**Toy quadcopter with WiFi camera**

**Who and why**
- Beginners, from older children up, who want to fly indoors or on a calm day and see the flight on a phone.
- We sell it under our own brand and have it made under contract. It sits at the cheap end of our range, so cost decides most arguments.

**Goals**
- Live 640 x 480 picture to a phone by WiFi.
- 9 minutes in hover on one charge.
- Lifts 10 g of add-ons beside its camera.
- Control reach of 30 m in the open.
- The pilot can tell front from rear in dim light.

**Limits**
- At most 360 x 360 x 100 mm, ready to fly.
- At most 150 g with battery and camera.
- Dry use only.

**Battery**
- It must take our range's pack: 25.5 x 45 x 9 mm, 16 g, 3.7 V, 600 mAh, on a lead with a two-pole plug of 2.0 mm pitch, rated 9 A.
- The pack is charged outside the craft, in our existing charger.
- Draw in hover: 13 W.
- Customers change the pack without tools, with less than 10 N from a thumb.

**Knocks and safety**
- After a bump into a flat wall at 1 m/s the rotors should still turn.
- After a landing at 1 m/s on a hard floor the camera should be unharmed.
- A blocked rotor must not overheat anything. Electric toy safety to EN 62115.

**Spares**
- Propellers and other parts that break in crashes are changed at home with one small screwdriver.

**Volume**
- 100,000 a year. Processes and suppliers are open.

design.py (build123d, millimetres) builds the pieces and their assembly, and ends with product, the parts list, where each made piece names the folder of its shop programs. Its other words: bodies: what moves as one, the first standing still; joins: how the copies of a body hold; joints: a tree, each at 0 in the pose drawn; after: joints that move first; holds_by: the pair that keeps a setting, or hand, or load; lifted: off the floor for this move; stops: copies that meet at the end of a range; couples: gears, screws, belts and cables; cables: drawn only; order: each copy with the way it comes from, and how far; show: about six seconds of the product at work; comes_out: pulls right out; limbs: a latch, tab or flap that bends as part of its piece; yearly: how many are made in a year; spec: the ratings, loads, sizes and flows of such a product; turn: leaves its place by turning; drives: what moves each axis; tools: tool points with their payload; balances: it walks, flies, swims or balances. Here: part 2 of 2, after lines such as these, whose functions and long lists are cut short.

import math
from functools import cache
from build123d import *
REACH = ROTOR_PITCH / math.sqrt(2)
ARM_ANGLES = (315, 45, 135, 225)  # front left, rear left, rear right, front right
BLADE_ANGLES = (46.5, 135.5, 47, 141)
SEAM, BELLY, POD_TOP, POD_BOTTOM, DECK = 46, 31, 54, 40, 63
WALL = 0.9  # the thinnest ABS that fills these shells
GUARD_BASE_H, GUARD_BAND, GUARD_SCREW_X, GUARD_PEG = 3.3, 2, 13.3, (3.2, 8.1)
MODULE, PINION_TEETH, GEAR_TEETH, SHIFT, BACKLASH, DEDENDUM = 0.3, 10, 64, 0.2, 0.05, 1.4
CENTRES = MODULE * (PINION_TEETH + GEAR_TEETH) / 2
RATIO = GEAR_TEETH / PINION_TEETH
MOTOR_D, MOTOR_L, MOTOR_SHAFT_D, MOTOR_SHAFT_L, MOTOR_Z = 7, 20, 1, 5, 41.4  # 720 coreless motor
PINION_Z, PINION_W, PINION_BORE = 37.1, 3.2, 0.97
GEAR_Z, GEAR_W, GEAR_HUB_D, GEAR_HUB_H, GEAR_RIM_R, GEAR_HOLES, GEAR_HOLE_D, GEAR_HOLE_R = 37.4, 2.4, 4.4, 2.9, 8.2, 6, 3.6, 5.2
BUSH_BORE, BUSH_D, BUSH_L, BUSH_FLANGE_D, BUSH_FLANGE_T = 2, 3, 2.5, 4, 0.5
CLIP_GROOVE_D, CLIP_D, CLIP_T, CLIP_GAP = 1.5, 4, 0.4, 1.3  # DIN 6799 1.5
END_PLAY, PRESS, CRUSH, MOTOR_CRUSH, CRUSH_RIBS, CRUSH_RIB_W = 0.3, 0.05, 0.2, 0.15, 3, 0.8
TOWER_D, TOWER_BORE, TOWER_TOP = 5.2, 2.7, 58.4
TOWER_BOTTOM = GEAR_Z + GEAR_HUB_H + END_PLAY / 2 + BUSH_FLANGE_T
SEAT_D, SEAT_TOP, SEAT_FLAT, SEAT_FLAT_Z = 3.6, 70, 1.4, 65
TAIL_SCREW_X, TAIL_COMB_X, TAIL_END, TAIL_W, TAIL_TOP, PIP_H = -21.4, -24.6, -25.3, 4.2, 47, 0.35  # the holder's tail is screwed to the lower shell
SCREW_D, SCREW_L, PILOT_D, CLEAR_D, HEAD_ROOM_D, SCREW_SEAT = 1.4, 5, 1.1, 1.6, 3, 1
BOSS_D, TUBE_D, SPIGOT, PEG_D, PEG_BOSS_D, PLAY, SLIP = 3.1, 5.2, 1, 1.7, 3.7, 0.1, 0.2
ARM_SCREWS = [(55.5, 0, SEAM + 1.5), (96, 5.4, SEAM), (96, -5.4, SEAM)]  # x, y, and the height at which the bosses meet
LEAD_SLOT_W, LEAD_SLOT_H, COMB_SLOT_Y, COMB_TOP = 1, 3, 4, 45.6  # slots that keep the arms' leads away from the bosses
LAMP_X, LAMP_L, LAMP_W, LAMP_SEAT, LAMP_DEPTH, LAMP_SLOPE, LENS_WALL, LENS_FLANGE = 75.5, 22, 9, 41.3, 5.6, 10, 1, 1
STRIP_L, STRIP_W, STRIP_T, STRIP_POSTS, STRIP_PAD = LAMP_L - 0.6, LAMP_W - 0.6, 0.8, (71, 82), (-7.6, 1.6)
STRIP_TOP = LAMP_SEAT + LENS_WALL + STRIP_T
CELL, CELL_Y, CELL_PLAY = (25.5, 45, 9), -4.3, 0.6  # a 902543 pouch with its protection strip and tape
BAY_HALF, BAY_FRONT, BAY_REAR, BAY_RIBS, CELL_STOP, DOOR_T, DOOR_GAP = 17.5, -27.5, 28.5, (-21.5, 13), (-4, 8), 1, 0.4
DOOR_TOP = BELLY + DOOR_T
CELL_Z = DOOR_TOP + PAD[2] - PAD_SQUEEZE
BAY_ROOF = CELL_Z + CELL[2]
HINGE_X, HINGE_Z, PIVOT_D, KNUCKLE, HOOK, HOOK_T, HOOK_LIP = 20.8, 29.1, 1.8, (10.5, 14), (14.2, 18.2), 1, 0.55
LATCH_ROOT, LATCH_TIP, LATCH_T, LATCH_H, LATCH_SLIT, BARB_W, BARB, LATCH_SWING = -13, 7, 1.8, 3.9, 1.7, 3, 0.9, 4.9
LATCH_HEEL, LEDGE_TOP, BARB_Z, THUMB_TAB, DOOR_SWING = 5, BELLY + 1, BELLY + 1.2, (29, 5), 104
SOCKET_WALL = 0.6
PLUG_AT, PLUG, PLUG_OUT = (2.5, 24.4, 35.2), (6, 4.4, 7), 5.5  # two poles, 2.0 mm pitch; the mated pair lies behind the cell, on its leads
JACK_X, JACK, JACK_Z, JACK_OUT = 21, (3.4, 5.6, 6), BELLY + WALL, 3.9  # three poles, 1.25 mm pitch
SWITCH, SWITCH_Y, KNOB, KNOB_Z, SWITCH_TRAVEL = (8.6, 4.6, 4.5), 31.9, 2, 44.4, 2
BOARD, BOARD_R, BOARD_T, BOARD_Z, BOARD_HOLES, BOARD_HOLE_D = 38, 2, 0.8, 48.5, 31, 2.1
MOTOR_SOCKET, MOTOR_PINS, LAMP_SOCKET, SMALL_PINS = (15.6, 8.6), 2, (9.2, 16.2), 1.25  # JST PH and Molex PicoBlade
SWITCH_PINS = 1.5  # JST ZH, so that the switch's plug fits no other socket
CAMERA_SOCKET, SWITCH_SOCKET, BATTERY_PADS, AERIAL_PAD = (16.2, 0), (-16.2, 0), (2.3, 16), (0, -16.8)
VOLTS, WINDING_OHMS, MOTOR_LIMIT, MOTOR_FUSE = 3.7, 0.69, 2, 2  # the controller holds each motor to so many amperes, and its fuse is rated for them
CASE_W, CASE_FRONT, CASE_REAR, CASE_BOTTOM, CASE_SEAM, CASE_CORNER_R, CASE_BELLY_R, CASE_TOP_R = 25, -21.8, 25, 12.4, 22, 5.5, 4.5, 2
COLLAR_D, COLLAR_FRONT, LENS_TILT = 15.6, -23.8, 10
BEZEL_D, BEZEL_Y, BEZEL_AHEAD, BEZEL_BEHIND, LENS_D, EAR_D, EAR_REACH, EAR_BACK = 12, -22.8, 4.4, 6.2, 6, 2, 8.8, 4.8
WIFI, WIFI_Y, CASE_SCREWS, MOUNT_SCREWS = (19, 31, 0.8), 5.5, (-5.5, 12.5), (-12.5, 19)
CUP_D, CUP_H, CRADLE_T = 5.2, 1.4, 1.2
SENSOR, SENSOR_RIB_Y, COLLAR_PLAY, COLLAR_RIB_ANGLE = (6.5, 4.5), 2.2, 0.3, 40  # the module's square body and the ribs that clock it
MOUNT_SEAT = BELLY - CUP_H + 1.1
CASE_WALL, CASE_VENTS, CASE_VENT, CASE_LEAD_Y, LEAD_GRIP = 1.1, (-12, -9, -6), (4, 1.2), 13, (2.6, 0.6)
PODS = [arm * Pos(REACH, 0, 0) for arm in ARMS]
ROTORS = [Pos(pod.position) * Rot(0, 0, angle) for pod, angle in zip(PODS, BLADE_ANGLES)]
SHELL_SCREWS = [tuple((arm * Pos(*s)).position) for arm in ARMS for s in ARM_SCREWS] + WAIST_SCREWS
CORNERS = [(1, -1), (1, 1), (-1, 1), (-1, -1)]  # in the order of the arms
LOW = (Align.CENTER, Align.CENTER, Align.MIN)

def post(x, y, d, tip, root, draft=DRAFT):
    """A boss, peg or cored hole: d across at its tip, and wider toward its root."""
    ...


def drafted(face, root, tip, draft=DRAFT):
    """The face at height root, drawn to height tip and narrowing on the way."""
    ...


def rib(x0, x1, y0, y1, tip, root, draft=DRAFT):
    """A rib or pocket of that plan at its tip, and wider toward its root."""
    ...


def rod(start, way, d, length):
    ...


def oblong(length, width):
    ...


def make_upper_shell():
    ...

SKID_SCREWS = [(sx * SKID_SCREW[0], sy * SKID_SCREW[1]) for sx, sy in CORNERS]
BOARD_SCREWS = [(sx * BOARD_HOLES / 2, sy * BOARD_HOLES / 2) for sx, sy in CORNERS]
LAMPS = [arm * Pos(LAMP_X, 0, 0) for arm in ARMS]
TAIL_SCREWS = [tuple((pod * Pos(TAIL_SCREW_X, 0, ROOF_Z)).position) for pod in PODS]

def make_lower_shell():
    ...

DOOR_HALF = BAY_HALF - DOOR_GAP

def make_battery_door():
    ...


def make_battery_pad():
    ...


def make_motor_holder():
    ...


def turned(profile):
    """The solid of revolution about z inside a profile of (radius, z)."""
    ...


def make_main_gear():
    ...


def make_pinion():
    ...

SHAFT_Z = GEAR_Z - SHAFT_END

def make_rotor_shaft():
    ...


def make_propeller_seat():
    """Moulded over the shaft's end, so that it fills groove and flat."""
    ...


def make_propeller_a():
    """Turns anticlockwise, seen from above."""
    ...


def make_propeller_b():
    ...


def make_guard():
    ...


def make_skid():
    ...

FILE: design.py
# ---------------------------------------------------------------- Lamps and boards

def lens_bowl(inset):
    with BuildPart() as part:
        add(drafted(oblong(LAMP_L - 2 * inset, LAMP_W - 2 * inset), LENS_WALL, -2 * LAMP_DEPTH))
        split(bisect_by=Plane((0, 0, inset - LAMP_DEPTH), z_dir=(-math.sin(math.radians(LAMP_SLOPE)), 0, math.cos(math.radians(LAMP_SLOPE)))))
        fillet(part.faces().filter_by(GeomType.PLANE).filter_by(lambda f: f.normal_at().Z < -0.9).edges(), 3.4 - inset)
    return part.part


@cache
def make_lamp_lens():
    with BuildPart() as lens:
        add(lens_bowl(0))
        extrude(oblong(LAMP_L + 2 * LENS_FLANGE, LAMP_W + 2 * LENS_FLANGE), LENS_WALL + STRIP_T)
        add(lens_bowl(LENS_WALL), mode=Mode.SUBTRACT)
        extrude(Pos(0, 0, LENS_WALL) * oblong(STRIP_L + 0.3, STRIP_W + 0.3), STRIP_T, mode=Mode.SUBTRACT)
    return lens.part


def make_light_board():
    with BuildPart() as board:
        with BuildSketch():
            SlotOverall(STRIP_L, STRIP_W)
        extrude(amount=STRIP_T)
    return board.part


def make_flight_board():
    with BuildPart() as board:
        with BuildSketch():
            RectangleRounded(BOARD, BOARD, BOARD_R)
            with Locations(BOARD_SCREWS):
                Circle(BOARD_HOLE_D / 2, mode=Mode.SUBTRACT)
        extrude(amount=BOARD_T)
    return board.part


# ---------------------------------------------------------------- Camera

# The bezel's origin is in the case's collar; its z is the line of sight.
BEZEL_PLACE = Pos(0, BEZEL_Y, CASE_SEAM) * Rot(90 + LENS_TILT, 0, 0)
EAR_DROP = EAR_BACK * math.tan(math.radians(LENS_TILT))  # puts the ears on the seam
BEZEL_TAPER = 0.1  # from the ears to the front
BEZEL_R_AT_COLLAR = BEZEL_D / 2 - BEZEL_TAPER * EAR_BACK / (EAR_BACK + BEZEL_AHEAD)
EAR_AT = (BEZEL_PLACE * Pos(0, -EAR_DROP, -EAR_BACK)).position


def case_form(side, inset=0):
    """The camera's outside above (1) or below (-1) its seam, or, inset, the room in it."""
    end, r = (BELLY - inset, CASE_TOP_R - inset) if side > 0 else (CASE_BOTTOM + inset, CASE_BELLY_R - inset)
    with BuildSketch() as plan:
        with Locations((0, (CASE_FRONT + CASE_REAR) / 2)):
            RectangleRounded(CASE_W - 2 * inset, CASE_REAR - CASE_FRONT - 2 * inset, CASE_CORNER_R - inset)
    nose = COLLAR_FRONT + 2 * inset
    with BuildPart() as collar:
        add(Pos(0, nose, CASE_SEAM) * Rot(-90, 0, 0) * turned([(1, 0), (COLLAR_D / 2 - inset - 0.4, 0.2), (COLLAR_D / 2 - inset, 0.7), (COLLAR_D / 2 - inset, 8)]))
        split(bisect_by=Plane.XY.offset(CASE_SEAM), keep=Keep.TOP if side > 0 else Keep.BOTTOM)
    with BuildPart() as part:
        add(drafted(plan.face(), CASE_SEAM, end, 2))
        fillet(part.faces().sort_by(Axis.Z)[-1 if side > 0 else 0].edges(), r)
        add(collar.part)
    return part.part


def case_half(side):
    """What the two halves share: the wall, the collar with its crush ribs, the cradles that pinch the bezel's ears and the notch that grips the leads."""
    floor, cheek = (BELLY - CASE_WALL / 2 if side > 0 else CASE_BOTTOM + CASE_WALL / 2), (BEZEL_D + COLLAR_PLAY) / 2
    with BuildPart() as room:
        add(case_form(side, CASE_WALL))
        add([rib(s * cheek, s * (cheek + CRADLE_T), EAR_AT.Y - 2.4, EAR_AT.Y + 2.4, CASE_SEAM, floor) for s in (1, -1)], mode=Mode.SUBTRACT)
    with BuildPart() as bore:
        add(rod((0, 0, -BEZEL_BEHIND), (0, 0, 1), BEZEL_D + COLLAR_PLAY, 10))
        ridge = (BEZEL_R_AT_COLLAR - CRUSH / 2, 0)
        with BuildSketch(Plane.XY.offset(-BEZEL_BEHIND)):
            with Locations([Rot(0, 0, side * 90 + s * COLLAR_RIB_ANGLE) * Pos(*ridge) for s in (1, -1)]):
                Polygon((0, 0), (1, -1.1), (1, 1.1), align=None)
        extrude(amount=10, mode=Mode.SUBTRACT)
    with BuildPart() as half:
        add(case_form(side))
        add(room.part, mode=Mode.SUBTRACT)
        add(BEZEL_PLACE * bore.part, mode=Mode.SUBTRACT)
        add(rod(EAR_AT + Vector(-EAR_REACH, 0, 0), (1, 0, 0), EAR_D - CRUSH / 2, 2 * EAR_REACH), mode=Mode.SUBTRACT)
        with Locations((CASE_W / 2, CASE_LEAD_Y, CASE_SEAM)):
            Box(4, *LEAD_GRIP, mode=Mode.SUBTRACT)
    return half.part


def make_camera_top():
    with BuildPart() as top:
        add(case_half(1))
        add([post(0, y, BOSS_D, CASE_SEAM + WIFI[2], BELLY - CASE_WALL / 2) for y in CASE_SCREWS])
        add([post(0, y, CUP_D + SLIP + 2 * CASE_WALL, BELLY - CUP_H - CASE_WALL, BELLY - CASE_WALL / 2) for y in MOUNT_SCREWS])
        add([post(0, y, BOSS_D, MOUNT_SEAT - SCREW_L, BELLY - CUP_H) for y in MOUNT_SCREWS])
        add([post(0, y, CUP_D + SLIP, BELLY - CUP_H, BELLY) for y in MOUNT_SCREWS], mode=Mode.SUBTRACT)
        add([post(0, y, PILOT_D, BELLY - 2, CASE_SEAM, 0) for y in CASE_SCREWS], mode=Mode.SUBTRACT)
        add([post(0, y, PILOT_D, MOUNT_SEAT - SCREW_L, BELLY, 0) for y in MOUNT_SCREWS], mode=Mode.SUBTRACT)
    return top.part


def make_camera_bottom():
    with BuildPart() as bottom:
        add(case_half(-1))
        add([post(0, y, HEAD_ROOM_D + 2 * CASE_WALL, CASE_SEAM, CASE_BOTTOM + CASE_WALL / 2) for y in CASE_SCREWS])
        add([post(0, y, HEAD_ROOM_D, CASE_SEAM - SCREW_SEAT, CASE_BOTTOM) for y in CASE_SCREWS], mode=Mode.SUBTRACT)
        add([post(0, y, CLEAR_D, CASE_SEAM - SCREW_SEAT, CASE_SEAM, 0) for y in CASE_SCREWS], mode=Mode.SUBTRACT)
        with BuildSketch(Plane.XY.offset(CASE_BOTTOM)):
            with Locations([(s * 5.6, y) for s in (1, -1) for y in CASE_VENTS]):
                SlotOverall(*CASE_VENT)
        extrude(amount=3, mode=Mode.SUBTRACT)
    return bottom.part


def make_lens_bezel():
    r, lens = BEZEL_D / 2, LENS_D / 2
    with BuildPart() as bezel:
        add(turned([(r - 0.02, -BEZEL_BEHIND), (r, -EAR_BACK), (r - BEZEL_TAPER, BEZEL_AHEAD)]))
        fillet(bezel.faces().sort_by(Axis.Z)[-1].edges(), 1)
        add(rod((-EAR_REACH + 1, -EAR_DROP, -EAR_BACK), (1, 0, 0), EAR_D, 2 * EAR_REACH - 2))
        add(turned([(r - 1, -BEZEL_BEHIND), (r - 1.1, BEZEL_AHEAD - 1.2)]), mode=Mode.SUBTRACT)
        add(post(0, 0, LENS_D + SLIP + 2 * WALL, BEZEL_AHEAD - 3.6, BEZEL_AHEAD - 1))
        # Four ribs flank the module's square body and keep the horizon level
        flank = (SENSOR[0] + PLAY) / 2
        add([rib(sx * flank, sx * (r - 1), sy * SENSOR_RIB_Y - WALL / 2, sy * SENSOR_RIB_Y + WALL / 2, BEZEL_AHEAD - 6, BEZEL_AHEAD - 1, 0.55) for sx, sy in CORNERS])
        add(turned([(lens + 0.25, BEZEL_AHEAD - 3.6), (lens + SLIP / 2, BEZEL_AHEAD - 3.3), (lens + SLIP / 2, BEZEL_AHEAD)]), mode=Mode.SUBTRACT)
    return bezel.part


# ---------------------------------------------------------------- Bought parts

def make_screw():
    d, length = SCREW_D, SCREW_L
    head, high = round(1.9 * d, 1), 0.83 * d
    with BuildPart() as screw:
        add(turned([(0.15, -length), (d / 2, 0.8 * d - length), (d / 2, 0), (head / 2, 0), (head / 2, 0.58 * high), (0.35 * head, high)]))
        with Locations((0, 0, high)):
            for angle in (0, 90):
                Box(0.5 * head, 0.12 * head, high, rotation=(0, 0, angle), mode=Mode.SUBTRACT)
    return screw.part


def make_bush():
    """Its origin is under the flange, and the body points to +z."""
    with BuildPart() as bush:
        add(turned([(BUSH_FLANGE_D / 2, -BUSH_FLANGE_T), (BUSH_FLANGE_D / 2, 0), (BUSH_D / 2, 0), (BUSH_D / 2, BUSH_L - 0.3), (BUSH_D / 2 - 0.15, BUSH_L)]))
        Cylinder(BUSH_BORE / 2, 3 * BUSH_L, mode=Mode.SUBTRACT)
    return bush.part


def make_gear_clip():
    """Open toward +x."""
    with BuildPart() as clip:
        with BuildSketch():
            Circle(CLIP_D / 2)
            Circle(CLIP_GROOVE_D / 2, mode=Mode.SUBTRACT)
            Rectangle(CLIP_D, CLIP_GAP, align=(Align.MIN, Align.CENTER), mode=Mode.SUBTRACT)
        extrude(amount=CLIP_T)
    return clip.part


def make_motor_can():
    with BuildPart() as can:
        Cylinder(MOTOR_D / 2, MOTOR_L, align=LOW)
        chamfer(can.edges().filter_by(GeomType.CIRCLE), 0.3)
        Cylinder(MOTOR_SHAFT_D / 2 + 0.02, MOTOR_L - 3, align=LOW, mode=Mode.SUBTRACT)
    return can.part


def make_motor_rotor():
    """Only the shaft is drawn, without the knurl under the pinion"""
    with BuildPart() as rotor:
        with Locations((0, 0, -MOTOR_SHAFT_L)):
            Cylinder(MOTOR_SHAFT_D / 2, MOTOR_SHAFT_L + MOTOR_L - 3.1, align=LOW)
    return rotor.part


def make_battery():
    with BuildPart() as cell:
        Box(*CELL, align=LOW)
        fillet(cell.edges().filter_by(Axis.Y), 2)
    return cell.part


def socket(size):
    """A wire socket with its mouth at z = 0."""
    with BuildPart() as part:
        Box(*size, align=LOW)
        Box(size[0] - 2 * SOCKET_WALL, size[1] - 2 * SOCKET_WALL, size[2] / 2, align=LOW, mode=Mode.SUBTRACT)
    return part.part


def plug(size, out):
    """Its plug, which stands out of the mouth."""
    with BuildPart() as part:
        with Locations((0, 0, -out)):
            Box(size[0] - 2 * SOCKET_WALL + PRESS, size[1] - 2 * SOCKET_WALL + PRESS, size[2] / 2 + out, align=LOW)
    return part.part


def make_switch_body():
    with BuildPart() as body:
        Box(*SWITCH, align=(Align.CENTER, Align.CENTER, Align.MAX))
        with Locations((0, SWITCH[1] / 2, KNOB_Z - SEAM)):
            Box(KNOB + SWITCH_TRAVEL, 1.5, KNOB + PLAY, align=(Align.CENTER, Align.MAX, Align.CENTER), mode=Mode.SUBTRACT)
        with Locations((0, SWITCH[1] / 2 - 1.5, KNOB_Z - SEAM)):
            Box(KNOB + SWITCH_TRAVEL + 2, 1.1, KNOB + PLAY, align=(Align.CENTER, Align.MAX, Align.CENTER), mode=Mode.SUBTRACT)
        with Locations([(x, -SWITCH[1] / 2, KNOB_Z - SEAM + 0.4) for x in (-2, 0, 2)]):
            Box(0.6, 2, 0.4, align=(Align.CENTER, Align.MAX, Align.CENTER))
    return body.part


def make_switch_knob():
    with BuildPart() as knob:
        Box(KNOB, 6, KNOB, align=(Align.CENTER, Align.MIN, Align.CENTER))
        with Locations((0, -0.05, 0)):
            Box(KNOB + 2, 1, KNOB, align=(Align.CENTER, Align.MAX, Align.CENTER))
        Box(KNOB, 0.2, KNOB)
    return knob.part


def make_camera_module():
    with BuildPart() as module:
        with Locations((0, 0, BEZEL_AHEAD - 3.6)):
            Cylinder(LENS_D / 2, 3.2, align=LOW)
            Box(SENSOR[0], *SENSOR, align=(Align.CENTER, Align.CENTER, Align.MAX))
        with Locations((0, 0, BEZEL_AHEAD - 0.4)):
            Cone(0.6, 2, 0.8, align=(Align.CENTER, Align.CENTER, Align.MAX), mode=Mode.SUBTRACT)
    return module.part


def make_wifi_board():
    with BuildPart() as board:
        with BuildSketch():
            RectangleRounded(WIFI[0], WIFI[1], 1.5)
            with Locations([(0, y - WIFI_Y) for y in CASE_SCREWS]):
                Circle(CLEAR_D / 2, mode=Mode.SUBTRACT)
        extrude(amount=WIFI[2])
        with Locations((0, -2, WIFI[2])):
            Box(14, 13, 2, align=LOW)  # shield can
        with Locations((0, 1 - WIFI[1] / 2, WIFI[2])):
            Box(10, 2, 1.2, align=LOW)  # socket of the camera's flat cable
    return board.part


# ---------------------------------------------------------------- Wiring

UP, DOWN = (0, 0, 1), (0, 0, -1)
BOARD_TOP = BOARD_Z + BOARD_T
LEAD_D, MOTOR_LEAD_D, POWER_LEAD_D = 0.7, 0.9, 1.8  # over the insulation: AWG 30, AWG 26 and AWG 20


def lead(d, colour, *points):
    """A wire through (point, direction) pairs on the frame, or through (body, point, direction)."""
    rows = [p if len(p) == 3 else ("frame", *p) for p in points]
    return {"d": d, "finish": colour + " plastic", "through": [[body, list(Vector(at)), list(Vector(way).normalized())] for body, at, way in rows]}


def arm_leads(k):
    """The motor's pair runs down one side of the arm, the lamp's pair down the other, each through its slots. Red or white is plus, on pin 1.

    The plugs on the board aren't drawn, and the motor's leads end beside its brush cap, not in it
    """
    (sx, sy), leads = CORNERS[k], []
    side, motor, slot = -sx * sy, REACH - CENTRES - MOTOR_D / 2, COMB_TOP - LEAD_SLOT_H / 2
    along = lambda at, way: (Vector(at).rotate(Axis.Z, ARM_ANGLES[k]), Vector(way).rotate(Axis.Z, ARM_ANGLES[k]))
    for s, colour in zip((1, -1), ("white", "black") if k % 2 else ("red", "blue")):
        x, y, v = sx * MOTOR_SOCKET[0], sy * (MOTOR_SOCKET[1] - s * MOTOR_PINS / 2), s * 0.5
        leads.append(lead(MOTOR_LEAD_D, colour, ((x, y, BOARD_TOP), UP), ((x, y, BOARD_TOP + 6), UP), along((24, side * 5, 59 + v), (1, 0, 0)), along((38, side * 4.5, 51 + v), (1, 0, -0.8)),
                          along((ARM_SCREWS[0][0], side * COMB_SLOT_Y, slot + v), (1, 0, 0)), along((STRIP_POSTS[1], side * 2.4, 46.5 + v), (1, -0.1 * side, 0.2)),
                          along((REACH + TAIL_COMB_X, 0, TAIL_TOP + LEAD_SLOT_H / 2 + v), (1, 0, 0.1)), along((motor - 2.2, side * v, 55.5), (0.4, 0, 1)),
                          along((motor, side * v, MOTOR_Z + MOTOR_L - 0.9), (0.55, 0, 1))))
    for s, colour in ((1, "red"), (-1, "green")):
        x, y, v = sx * LAMP_SOCKET[0] + sy * s * SMALL_PINS / 2, sy * LAMP_SOCKET[1], -s
        leads.append(lead(LEAD_D, colour, ((x, y, BOARD_TOP), UP), ((x, y, BOARD_TOP + 4), UP), along((25, -side * 5, 57 + v * 0.4), (1, 0, 0)), along((38, -side * 4.5, 50 + v * 0.4), (1, 0, -0.7)),
                          along((ARM_SCREWS[0][0], -side * COMB_SLOT_Y, slot + v * 0.4), (1, 0, 0.1)), along((62, -side * 3 + v * 0.5, 47), (1, side * 0.4, 0.3)),
                          along((LAMP_X + STRIP_PAD[0], v * STRIP_PAD[1], STRIP_TOP), DOWN)))
    return leads


def body_leads():
    leads = []
    for s, colour in ((1, "red"), (-1, "black")):
        # The board's lead lies in a loop under the dome, long enough to draw the mated pair right out of the bay
        (x, y, z), pad, v = PLUG_AT, (-s * BATTERY_PADS[0], BATTERY_PADS[1]), s * MOTOR_PINS / 2
        leads.append(lead(POWER_LEAD_D, colour, ("battery", (-10.5, CELL_Y + CELL[1] / 2, z + 1 + v), (0, 1, 0)), ((x - PLUG_OUT, y, z + v), (1, 0, 0))))
        leads.append(lead(POWER_LEAD_D, colour, ((x + PLUG[2], y, z + v), (1, 0, 0)), ((14.4 - v, y, BAY_ROOF), UP), ((13 - v, y - 1, 53), (-0.4, -0.1, 1)),
                          ((6.5 + pad[0] / 2, y - 3, 59 + v / 2), (-1, -0.5, 0)), ((*pad, BOARD_TOP + 3), DOWN), ((*pad, BOARD_TOP), DOWN)))
    for s, x in ((1, -2), (-1, 0)):
        y = s * SWITCH_PINS / 2
        leads.append(lead(LEAD_D, "red", ((x, SWITCH_Y - SWITCH[1] / 2 - 1.2, KNOB_Z + 0.6), (-0.5, 0, 1)), ((x - 3.5, 26.5, 52), (-0.2, -0.5, 1)), ((x - 6, 14, 60), (-0.4, -1, 0)),
                          ((SWITCH_SOCKET[0] + 4, y + 2, 60 - s * 0.4), (-1, -0.6, -0.1)), ((SWITCH_SOCKET[0], y, BOARD_TOP + 4), DOWN), ((SWITCH_SOCKET[0], y, BOARD_TOP), DOWN)))
    for s, colour in ((1, "red"), (0, "black"), (-1, "yellow")):
        y = s * SMALL_PINS
        leads.append(lead(LEAD_D, colour, ((CAMERA_SOCKET[0], y, BOARD_TOP), UP), ((CAMERA_SOCKET[0], y, BOARD_TOP + 4), UP), (((CAMERA_SOCKET[0] + JACK_X) / 2, y, BOARD_TOP + 7), (1, 0, 0)),
                          ((JACK_X, y, BOARD_TOP + 4), DOWN), ((JACK_X, y, JACK_Z + JACK[2]), DOWN)))
        y = CASE_LEAD_Y + s * 0.8
        leads.append(lead(LEAD_D, colour, ((JACK_X, s * SMALL_PINS, JACK_Z - JACK_OUT), DOWN), ((JACK_X + 0.8 * (s + 1), 6, 25.4), (0, 1, 0)), ("door", (CASE_W / 2 + 1, y, CASE_SEAM), (-1, 0, 0)),
                          ("door", (WIFI[0] / 2, y, CASE_SEAM), (-1, 0, 0))))
    # The radio's aerial: a quarter wave, free at its far end
    leads.append(lead(LEAD_D, "black", ((*AERIAL_PAD, BOARD_TOP), UP), ((0, AERIAL_PAD[1] - 5, BOARD_TOP + 6), (0, -1, 0)), ((14, -26, BOARD_TOP + 5), (1, -0.6, -0.1))))
    back = (BEZEL_PLACE * Pos(0, 0, BEZEL_AHEAD - 8.1)).position
    for x in (-1.5, 0, 1.5):  # the camera's flat cable, as three of its conductors
        leads.append(lead(0.3, "orange", ("door", back + Vector(x, 0, 0), (0, 1, 0)), ("door", (x, WIFI_Y - WIFI[1] / 2, CASE_SEAM + WIFI[2] + 0.6), (0, 1, 0))))
    return leads


if __name__ == "__main__":
    FLIP = Rot(180, 0, 0)
    MOTORS = [pod * Pos(-CENTRES, 0, 0) for pod in PODS]
    MESH = [Rot(0, 0, RATIO * (arm - blade + 180 / GEAR_TEETH)) for arm, blade in zip(ARM_ANGLES, BLADE_ANGLES)]
    PLUG_PLACE = Pos(PLUG_AT) * Rot(0, 90, 0)
    screw = make_screw()
    holder, gear, pinion, shaft, bush, seat = make_motor_holder(), make_main_gear(), make_pinion(), make_rotor_shaft(), make_bush(), make_propeller_seat()
    can, armature, guard, skid, lens, strip, clip = make_motor_can(), make_motor_rotor(), make_guard(), make_skid(), make_lamp_lens(), make_light_board(), make_gear_clip()
    propeller_a, propeller_b = make_propeller_a(), make_propeller_b()

    assembly = Compound(children=[
        Location() * make_lower_shell(),  # Lower shell-1
        Location() * make_upper_shell(),  # Upper shell-1
        *[pod * holder for pod in PODS],  # Motor holder
        *[Pos(x, y, z - SCREW_SEAT) * FLIP * screw for x, y, z in TAIL_SCREWS],  # Holder screw
        *[place * Pos(0, 0, MOTOR_Z) * can for place in MOTORS[1::2]],  # Motor can A
        *[place * Pos(0, 0, MOTOR_Z) * armature for place in MOTORS[1::2]],  # Motor rotor A
        *[place * Pos(0, 0, MOTOR_Z) * can for place in MOTORS[0::2]],  # Motor can B
        *[place * Pos(0, 0, MOTOR_Z) * armature for place in MOTORS[0::2]],  # Motor rotor B
        *[place * Pos(0, 0, PINION_Z) * turn * pinion for place, turn in zip(MOTORS, MESH)],  # Pinion
        *[place * Pos(0, 0, GEAR_Z) * gear for place in ROTORS],  # Main gear
        *[place * Pos(0, 0, SHAFT_Z) * shaft for place in ROTORS],  # Rotor shaft
        *[place * Pos(0, 0, GEAR_Z - CLIP_T) * Rot(0, 0, 90) * clip for place in ROTORS],  # Gear clip
        *[pod * Pos(0, 0, TOWER_BOTTOM) * bush for pod in PODS],  # Bush
        *[pod * Pos(0, 0, TOWER_TOP) * FLIP * bush for pod in PODS],  # Bush
        *[place * seat for place in ROTORS],  # Propeller seat
        *[place * propeller_a for place in ROTORS[1::2]],  # Propeller A
        *[place * propeller_b for place in ROTORS[0::2]],  # Propeller B
        *[place * Pos(0, 0, SEAT_TOP + SCREW_SEAT) * screw for place in ROTORS],  # Propeller screw
        *[pod * guard for pod in PODS],  # Guard
        *[pod * Pos(GUARD_SCREW_X, 0, POD_TOP + SCREW_SEAT) * screw for pod in PODS],  # Guard screw
        *[Rot(0, 0, angle) * skid for angle in (0, 180)],  # Skid
        *[Pos(x, y, BELLY - SCREW_SEAT) * FLIP * screw for x, y in SKID_SCREWS],  # Skid screw
        *[Pos(x, y, z - SCREW_SEAT) * FLIP * screw for x, y, z in SHELL_SCREWS],  # Shell screw
        *[place * Pos(0, 0, LAMP_SEAT) * lens for place in (LAMPS[0], LAMPS[3])],  # Front lamp lens
        *[place * Pos(0, 0, LAMP_SEAT) * lens for place in (LAMPS[1], LAMPS[2])],  # Rear lamp lens
        *[place * Pos(0, 0, STRIP_TOP) * FLIP * strip for place in LAMPS],  # Light board
        Pos(0, 0, BOARD_Z) * make_flight_board(),  # Flight board-1
        *[Pos(x, y, BOARD_TOP) * screw for x, y in BOARD_SCREWS],  # Board screw
        Pos(0, SWITCH_Y, SEAM) * make_switch_body(),  # Switch body-1
        Pos(SWITCH_TRAVEL / 2, SWITCH_Y + SWITCH[1] / 2 - 1.5, KNOB_Z) * make_switch_knob(),  # Switch knob-1
        Pos(0, CELL_Y, CELL_Z) * make_battery(),  # Battery-1
        PLUG_PLACE * socket(PLUG),  # Battery socket-1
        PLUG_PLACE * plug(PLUG, PLUG_OUT),  # Battery plug-1
        Pos(JACK_X, 0, JACK_Z) * socket(JACK),  # Camera socket-1
        Pos(JACK_X, 0, JACK_Z) * plug(JACK, JACK_OUT),  # Camera plug-1
        Location() * make_battery_door(),  # Battery door-1
        Pos(0, sum(MOUNT_SCREWS) / 2, DOOR_TOP) * make_battery_pad(),  # Battery pad-1
        Location() * make_camera_top(),  # Camera top-1
        Location() * make_camera_bottom(),  # Camera bottom-1
        BEZEL_PLACE * make_lens_bezel(),  # Lens bezel-1
        BEZEL_PLACE * make_camera_module(),  # Camera module-1
        Pos(0, WIFI_Y, CASE_SEAM) * make_wifi_board(),  # WiFi board-1
        *[Pos(0, y, CASE_SEAM - SCREW_SEAT) * FLIP * screw for y in CASE_SCREWS],  # Camera screw
        *[Pos(0, y, MOUNT_SEAT) * screw for y in MOUNT_SCREWS],  # Camera screw
    ])

# ---------------------------------------------------------------- The product

WHITE = "#f4f4f6 plastic"
NAMES = ("front left", "rear left", "rear right", "front right")
HANDS = ("B-1", "A-1", "B-2", "A-2")
PROPELLERS, CANS, ARMATURES = ([f"{piece} {hand}" for hand in HANDS] for piece in ("Propeller", "Motor can", "Motor rotor"))
LENSES = ("Front lamp lens-1", "Rear lamp lens-1", "Rear lamp lens-2", "Front lamp lens-2")
FOUR = list(enumerate(NAMES, 1))
# Each motor turns against its propeller. It stands shaft down, so from its shaft's end it is seen to turn as the propeller is from above.
MOTOR = "coreless DC motor 7 x 20, {}, knurled 1 mm shaft, 3.7 V 1.7 A, 55000 rpm, winding 0.69 ohm, with leads and 2.0 mm plug"
MOTOR_A, MOTOR_B = MOTOR.format("anticlockwise (white and black)"), MOTOR.format("clockwise (red and blue)")
SLIDE_SWITCH = "slide switch SK12D07, 30 V 0.5 A, with leads and 1.5 mm plug"
copies = lambda piece, count: [f"{piece}-{n}" for n in range(1, count + 1)]
moulded = lambda folder, material="ABS", finish=WHITE: {"folder": folder, "material": material, "finish": finish}
put = lambda names, way, travel: {"put": [names] if isinstance(names, str) else list(names), "from": list(way), "travel": travel}
spin = lambda degrees: {f"{name} rotor": degrees * (-1) ** n for n, name in FOUR}


def drive_steps(n):
    aside = Vector(0, -3, 0).rotate(Axis.Z, BLADE_ANGLES[n - 1])  # away from the clip's opening
    return [
        {"group": f"spindle {n}", "steps": [{"put": [f"Rotor shaft-{n}"]}, put(f"Propeller seat-{n}", UP, 10)]},
        {"group": f"motor {n}", "steps": [{"put": [CANS[n - 1], ARMATURES[n - 1]]}, put(f"Pinion-{n}", DOWN, 8)]},
        {"group": f"drive {n}", "steps": [{"put": [f"Motor holder-{n}"]}, put(f"Bush-{n}", DOWN, 10), put(f"Bush-{n + 4}", UP, 6), put(f"@spindle {n}", UP, 26), put(f"@motor {n}", UP, 26),
                                          put(f"Main gear-{n}", DOWN, 8), {"put": [f"Gear clip-{n}"], "path": [list(aside), [0, 0, -4]]}]},
    ]


product = {
    "name": "Toy quadcopter with WiFi camera",
    "yearly": 100000,
    "pieces": {
        "Lower shell": moulded("lower_shell"),
        "Upper shell": moulded("upper_shell"),
        "Motor holder": moulded("motor_holder"),
        "Holder screw": {"bought": "TAPPING 1.4x5"},
        "Motor can A": {"bought": MOTOR_A, "finish": "nickel", "material": "steel", "grams": 3},
        "Motor rotor A": {"bought": MOTOR_A, "finish": "steel", "material": "steel", "grams": 0.14},
        "Motor can B": {"bought": MOTOR_B, "finish": "nickel", "material": "steel", "grams": 3},
        "Motor rotor B": {"bought": MOTOR_B, "finish": "steel", "material": "steel", "grams": 0.14},
        "Pinion": moulded("pinion", "PA6"),
        "Main gear": moulded("main_gear", "acetal (POM)"),
        "Rotor shaft": {"folder": "rotor_shaft", "material": "bolt steel 23MnB4", "finish": "steel"},
        "Gear clip": {"bought": "DIN6799 1.5"},
        "Bush": {"bought": "flanged bush 2 x 3 x 3, flange 4 x 0.5, oil-filled sintered bronze", "finish": "bronze", "material": "sintered bronze"},
        "Propeller seat": moulded("propeller_seat", "acetal (POM)"),
        "Propeller A": moulded("propeller_a", "PP"),
        "Propeller B": moulded("propeller_b", "PP"),
        "Propeller screw": {"bought": "TAPPING 1.4x5"},
        "Guard": moulded("guard"),
        "Guard screw": {"bought": "TAPPING 1.4x5"},
        "Skid": moulded("skid", "PP"),
        "Skid screw": {"bought": "TAPPING 1.4x5"},
        "Shell screw": {"bought": "TAPPING 1.4x5"},
        "Front lamp lens": moulded("lamp_lens", "PC", "clear orange plastic"),
        "Rear lamp lens": moulded("lamp_lens", "PC", "clear green plastic"),
        "Light board": {"folder": "light_board", "material": "FR4", "finish": "white plastic"},  # solder mask
        "Flight board": {"folder": "flight_board", "material": "FR4", "finish": "red plastic"},  # solder mask
        "Board screw": {"bought": "TAPPING 1.4x5"},
        "Switch body": {"bought": SLIDE_SWITCH, "finish": "steel", "material": "steel", "grams": 0.3},
        "Switch knob": {"bought": SLIDE_SWITCH, "finish": "black plastic", "material": "PA6", "grams": 0.04},
        "Battery": {"bought": "lithium polymer pack 45 x 25.5 x 9, 3.7 V 600 mAh 25 C, with protection circuit that reads its own thermistor", "finish": "aluminium", "grams": 16},
        "Battery socket": {"bought": "battery lead socket, 2 poles, 2.0 mm pitch, polarised, 9 A", "finish": WHITE, "material": "PA6", "grams": 0.2},
        "Battery plug": {"bought": "battery lead plug, 2 poles, 2.0 mm pitch, polarised, 9 A", "finish": WHITE, "material": "PA6", "grams": 0.15},
        "Camera socket": {"bought": "wire socket, 3 poles, 1.25 mm pitch, keyed, 1 A", "finish": WHITE, "material": "PA6", "grams": 0.1},
        "Camera plug": {"bought": "wire plug, 3 poles, 1.25 mm pitch, keyed, 1 A", "finish": WHITE, "material": "PA6", "grams": 0.06},
        "Battery door": moulded("battery_door"),
        "Battery pad": {"folder": "battery_pad", "material": "foam", "finish": "black foam"},  # soft open-cell foam: 3 N when the door is shut
        "Camera top": moulded("camera_top"),
        "Camera bottom": moulded("camera_bottom"),
        "Lens bezel": moulded("lens_bezel"),
        "Camera module": {"bought": "camera module 0.3 megapixel, 640 x 480, with lens and flat cable", "finish": "black plastic", "grams": 0.4},
        "WiFi board": {"bought": "WiFi video module 2.4 GHz with printed aerial, 3.7 V 0.25 A", "finish": "green plastic", "grams": 2},
        "Camera screw": {"bought": "TAPPING 1.4x5"},
    },
    "bodies": {
        "frame": ["Lower shell-1", "Upper shell-1"],
        **{f"{name} rotor": [f"Rotor shaft-{n}", f"Main gear-{n}", f"Gear clip-{n}", f"Propeller seat-{n}", PROPELLERS[n - 1], f"Propeller screw-{n}"] for n, name in FOUR},
        **{f"{name} motor": [ARMATURES[n - 1], f"Pinion-{n}"] for n, name in FOUR},
        "door": ["Battery door-1", "Battery pad-1", "Camera top-1", "Camera bottom-1", "Lens bezel-1", "Camera module-1", "WiFi board-1", *copies("Camera screw", 4)],
        "switch": ["Switch knob-1"],
        "battery": ["Battery-1"],
    },
    "joins": [
        *[[f"Bush-{n + k}", f"Motor holder-{n}", "press"] for n, _ in FOUR for k in (0, 4)],
        *[join for n, _ in FOUR for join in (
            [CANS[n - 1], f"Motor holder-{n}", "press"], [f"Pinion-{n}", ARMATURES[n - 1], "press"], [f"Main gear-{n}", f"Rotor shaft-{n}", "press"],
            [f"Gear clip-{n}", f"Rotor shaft-{n}", "snap"], [f"Propeller seat-{n}", f"Rotor shaft-{n}", "overmould"])],
        # The camera's two screws draw its halves onto the bezel, which crushes their ribs and is pinched at its ears
        # The plugs are held by their sprung contacts and pull out by hand
        ["Battery plug-1", "Battery socket-1", "press"], ["Camera plug-1", "Camera socket-1", "press"],
        ["Camera socket-1", "Lower shell-1", "glue"], ["Camera module-1", "Lens bezel-1", "glue"], ["Battery pad-1", "Battery door-1", "glue"], ["Battery door-1", "Lower shell-1", "snap"],
    ],
    "joints": [
        *[{"name": f"{name} rotor", "type": "hinge", "on": "frame", "moves": f"{name} rotor", "at": list((PODS[n - 1] * Pos(0, 0, POD_TOP)).position), "axis": UP} for n, name in FOUR],
        *[{"name": f"{name} motor", "type": "hinge", "on": "frame", "moves": f"{name} motor", "at": list((PODS[n - 1] * Pos(-CENTRES, 0, MOTOR_Z)).position), "axis": UP} for n, name in FOUR],
        {"name": "door", "type": "hinge", "on": "frame", "moves": "door", "at": [HINGE_X, 0, HINGE_Z], "axis": [0, -1, 0], "range": [0, DOOR_SWING],
         "after": {"latch": LATCH_SWING}, "holds_by": ["Battery door-1", "Lower shell-1"], "lifted": True},
        {"name": "switch", "type": "slide", "on": "frame", "moves": "switch", "at": [0, SWITCH_Y, KNOB_Z], "axis": [-1, 0, 0], "range": [0, SWITCH_TRAVEL]},
        # With the door open, the cell is taken out to be charged
        {"name": "battery", "type": "slide", "on": "frame", "moves": "battery", "at": [0, CELL_Y, CELL_Z], "axis": DOWN, "range": [0, BAY_ROOF - BELLY],
         "after": {"latch": LATCH_SWING, "door": DOOR_SWING}, "comes_out": True, "holds_by": ["Battery-1", "Battery pad-1"]},
    ],

    "limbs": [{"name": "latch", "of": "Battery door-1", "box": [[-BAY_HALF - 2, LATCH_ROOT + 1, BELLY - THUMB_TAB[1] - 1], [LATCH_T - DOOR_HALF + LATCH_SLIT / 2, LATCH_TIP + 0.5, BELLY + 5]],
               "at": [LATCH_T / 2 - DOOR_HALF, LATCH_ROOT + 1, BELLY], "axis": DOWN, "range": [0, LATCH_SWING]}],
    "stops": [
        {"joint": "door", "at": 0, "between": ["Battery door-1", "Lower shell-1"]},
        {"joint": "door", "at": DOOR_SWING, "between": ["Camera bottom-1", "Skid-1"]},
        {"joint": "battery", "at": 0, "between": ["Battery-1", "Lower shell-1"]},
        *[{"joint": "switch", "at": at, "between": ["Switch knob-1", "Switch body-1"]} for at in (0, SWITCH_TRAVEL)],
    ],
    "couples": [{"follows": f"{name} motor", "drive": f"{name} rotor", "ratio": -RATIO, "between": [f"Pinion-{n}", f"Main gear-{n}"]} for n, name in FOUR],
    # A motor gives 0.63 mN m an ampere: 0.7 mN m at 1.2 A for good, 1 at 1.7 A. The gears pass 90% of it.
    # Hover takes 4900 rpm and 3.3 mN m at each propeller; 6000 rpm, at 3.7 V, lift about 1.4 times the weight.
    "drives": [{"joint": f"{name} rotor", "by": [CANS[n - 1], ARMATURES[n - 1]], "rated": 0.004, "peak": 0.0058, "speed": 36000, "brake": False} for n, name in FOUR],
    "tools": [{"on": "Camera bottom-1", "at": [0, 0, CASE_BOTTOM], "payload_kg": 0.01}],
    "balances": True,
    # Rails: CELL, 3.7 V, 3.5 A in hover, 7 A at full throttle and 8.5 A at the limit, by the 9 A plug and AWG 20 leads to J1.
    #   VBAT, behind Q6 (CSD25402Q3A, 15 A): motors and lamps. VSW, behind Q7 (AO3401A, 4 A), 0.3 A: camera and regulator. +3V0, from U4, 40 mA: controller U1, gyro U2, radio U3.
    # Motors: Q1 to Q4 (CSD17313Q2, 5 A, 20 A in pulses) with flywheel diodes, sockets J3 to J6 (2 A), one AWG 26 pair down each arm; 1.7 A each at full throttle.
    #   Fuses F1 to F4 (quick chip fuses, 2 A, open within 5 s at 4 A), one between VBAT and each motor's socket, for a transistor that fails closed on a blocked rotor.
    #   A blocked or starting motor would take 5.4 A. U1 reads each motor's shunt (R12 to R15) at every pulse and chops it to a mean of 2 A, so that it runs up softly;
    #   a rotor that jams is switched off within 15 ms, until the throttle is closed.
    # Lamps: Q5, sockets J7 to J10, 25 mA each, a second pair down each arm. Camera: J11 (VSW, ground, data), through the socket in the belly.
    # Stop: the switch, on J2, carries only the 40 uA of the gates of Q6 and Q7; opened, it cuts motors and controller alike. There are no brakes or encoders.
    "cables": [*(wire for k in range(4) for wire in arm_leads(k)), *body_leads()],
    "order": [
        *(step for n, _ in FOUR for step in drive_steps(n)),
        {"group": "eye", "steps": [{"put": ["Lens bezel-1"]}, put("Camera module-1", -Plane(BEZEL_PLACE).z_dir, 12)]},
        {"group": "camera", "steps": [{"put": ["Camera bottom-1"]}, put("@eye", UP, 12), put("WiFi board-1", UP, 8), put("Camera top-1", UP, 12), put(copies("Camera screw", 2), DOWN, 16)]},
        {"group": "door", "steps": [{"put": ["Battery door-1"]}, put("@camera", DOWN, 10), put(copies("Camera screw", 4)[2:], UP, 10), put("Battery pad-1", UP, 6)]},
        {"put": ["Lower shell-1"]},
        put(LENSES, UP, 16),
        put(copies("Light board", 4), UP, 10),
        put(["Switch body-1", "Switch knob-1"], UP, 10),
        put("Camera socket-1", UP, 20),
        *(put(f"@drive {n}", UP, 16) for n, _ in FOUR),
        put(copies("Holder screw", 4), DOWN, 10),
        put("Flight board-1", UP, 12),  # it comes with the battery lead soldered on; all other leads plug in
        put(copies("Board screw", 4), UP, 10),
        put("Battery socket-1", UP, 20),
        put("Upper shell-1", UP, 32),
        put(copies("Shell screw", len(SHELL_SCREWS)), DOWN, 28),
        put(copies("Skid", 2), DOWN, 8),
        put(copies("Skid screw", 4), DOWN, 10),
        {"put": ["Battery plug-1"], "path": [[-5, 0, 0], [0, 0, -12]]},
        put("Battery-1", DOWN, 16),
        {"put": ["@door"], "turn": {"at": [HINGE_X, 0, HINGE_Z], "axis": [0, -1, 0], "angle": 60}, "path": [[-4, 0, 0], [0, 0, -12]]},  # held open, its pivots snap into the hooks
        put("Camera plug-1", DOWN, 10),
        put(copies("Guard", 4), UP, 22),
        put(copies("Guard screw", 4), UP, 10),
        put(PROPELLERS, UP, 32),
        put(copies("Propeller screw", 4), UP, 10),
    ],
    "show": [
        {"move": {"switch": SWITCH_TRAVEL}, "seconds": 0.5},
        {"light": True, "seconds": 0.5},
        {"move": spin(360), "seconds": 1.5, "steady": True},
        {"move": spin(2880), "seconds": 3.5, "steady": True},
    ],
    "spec": {"grams": 113, "size": [322, 322, 87], "volts": VOLTS, "watts": 13, "run_hours": 0.15},
}
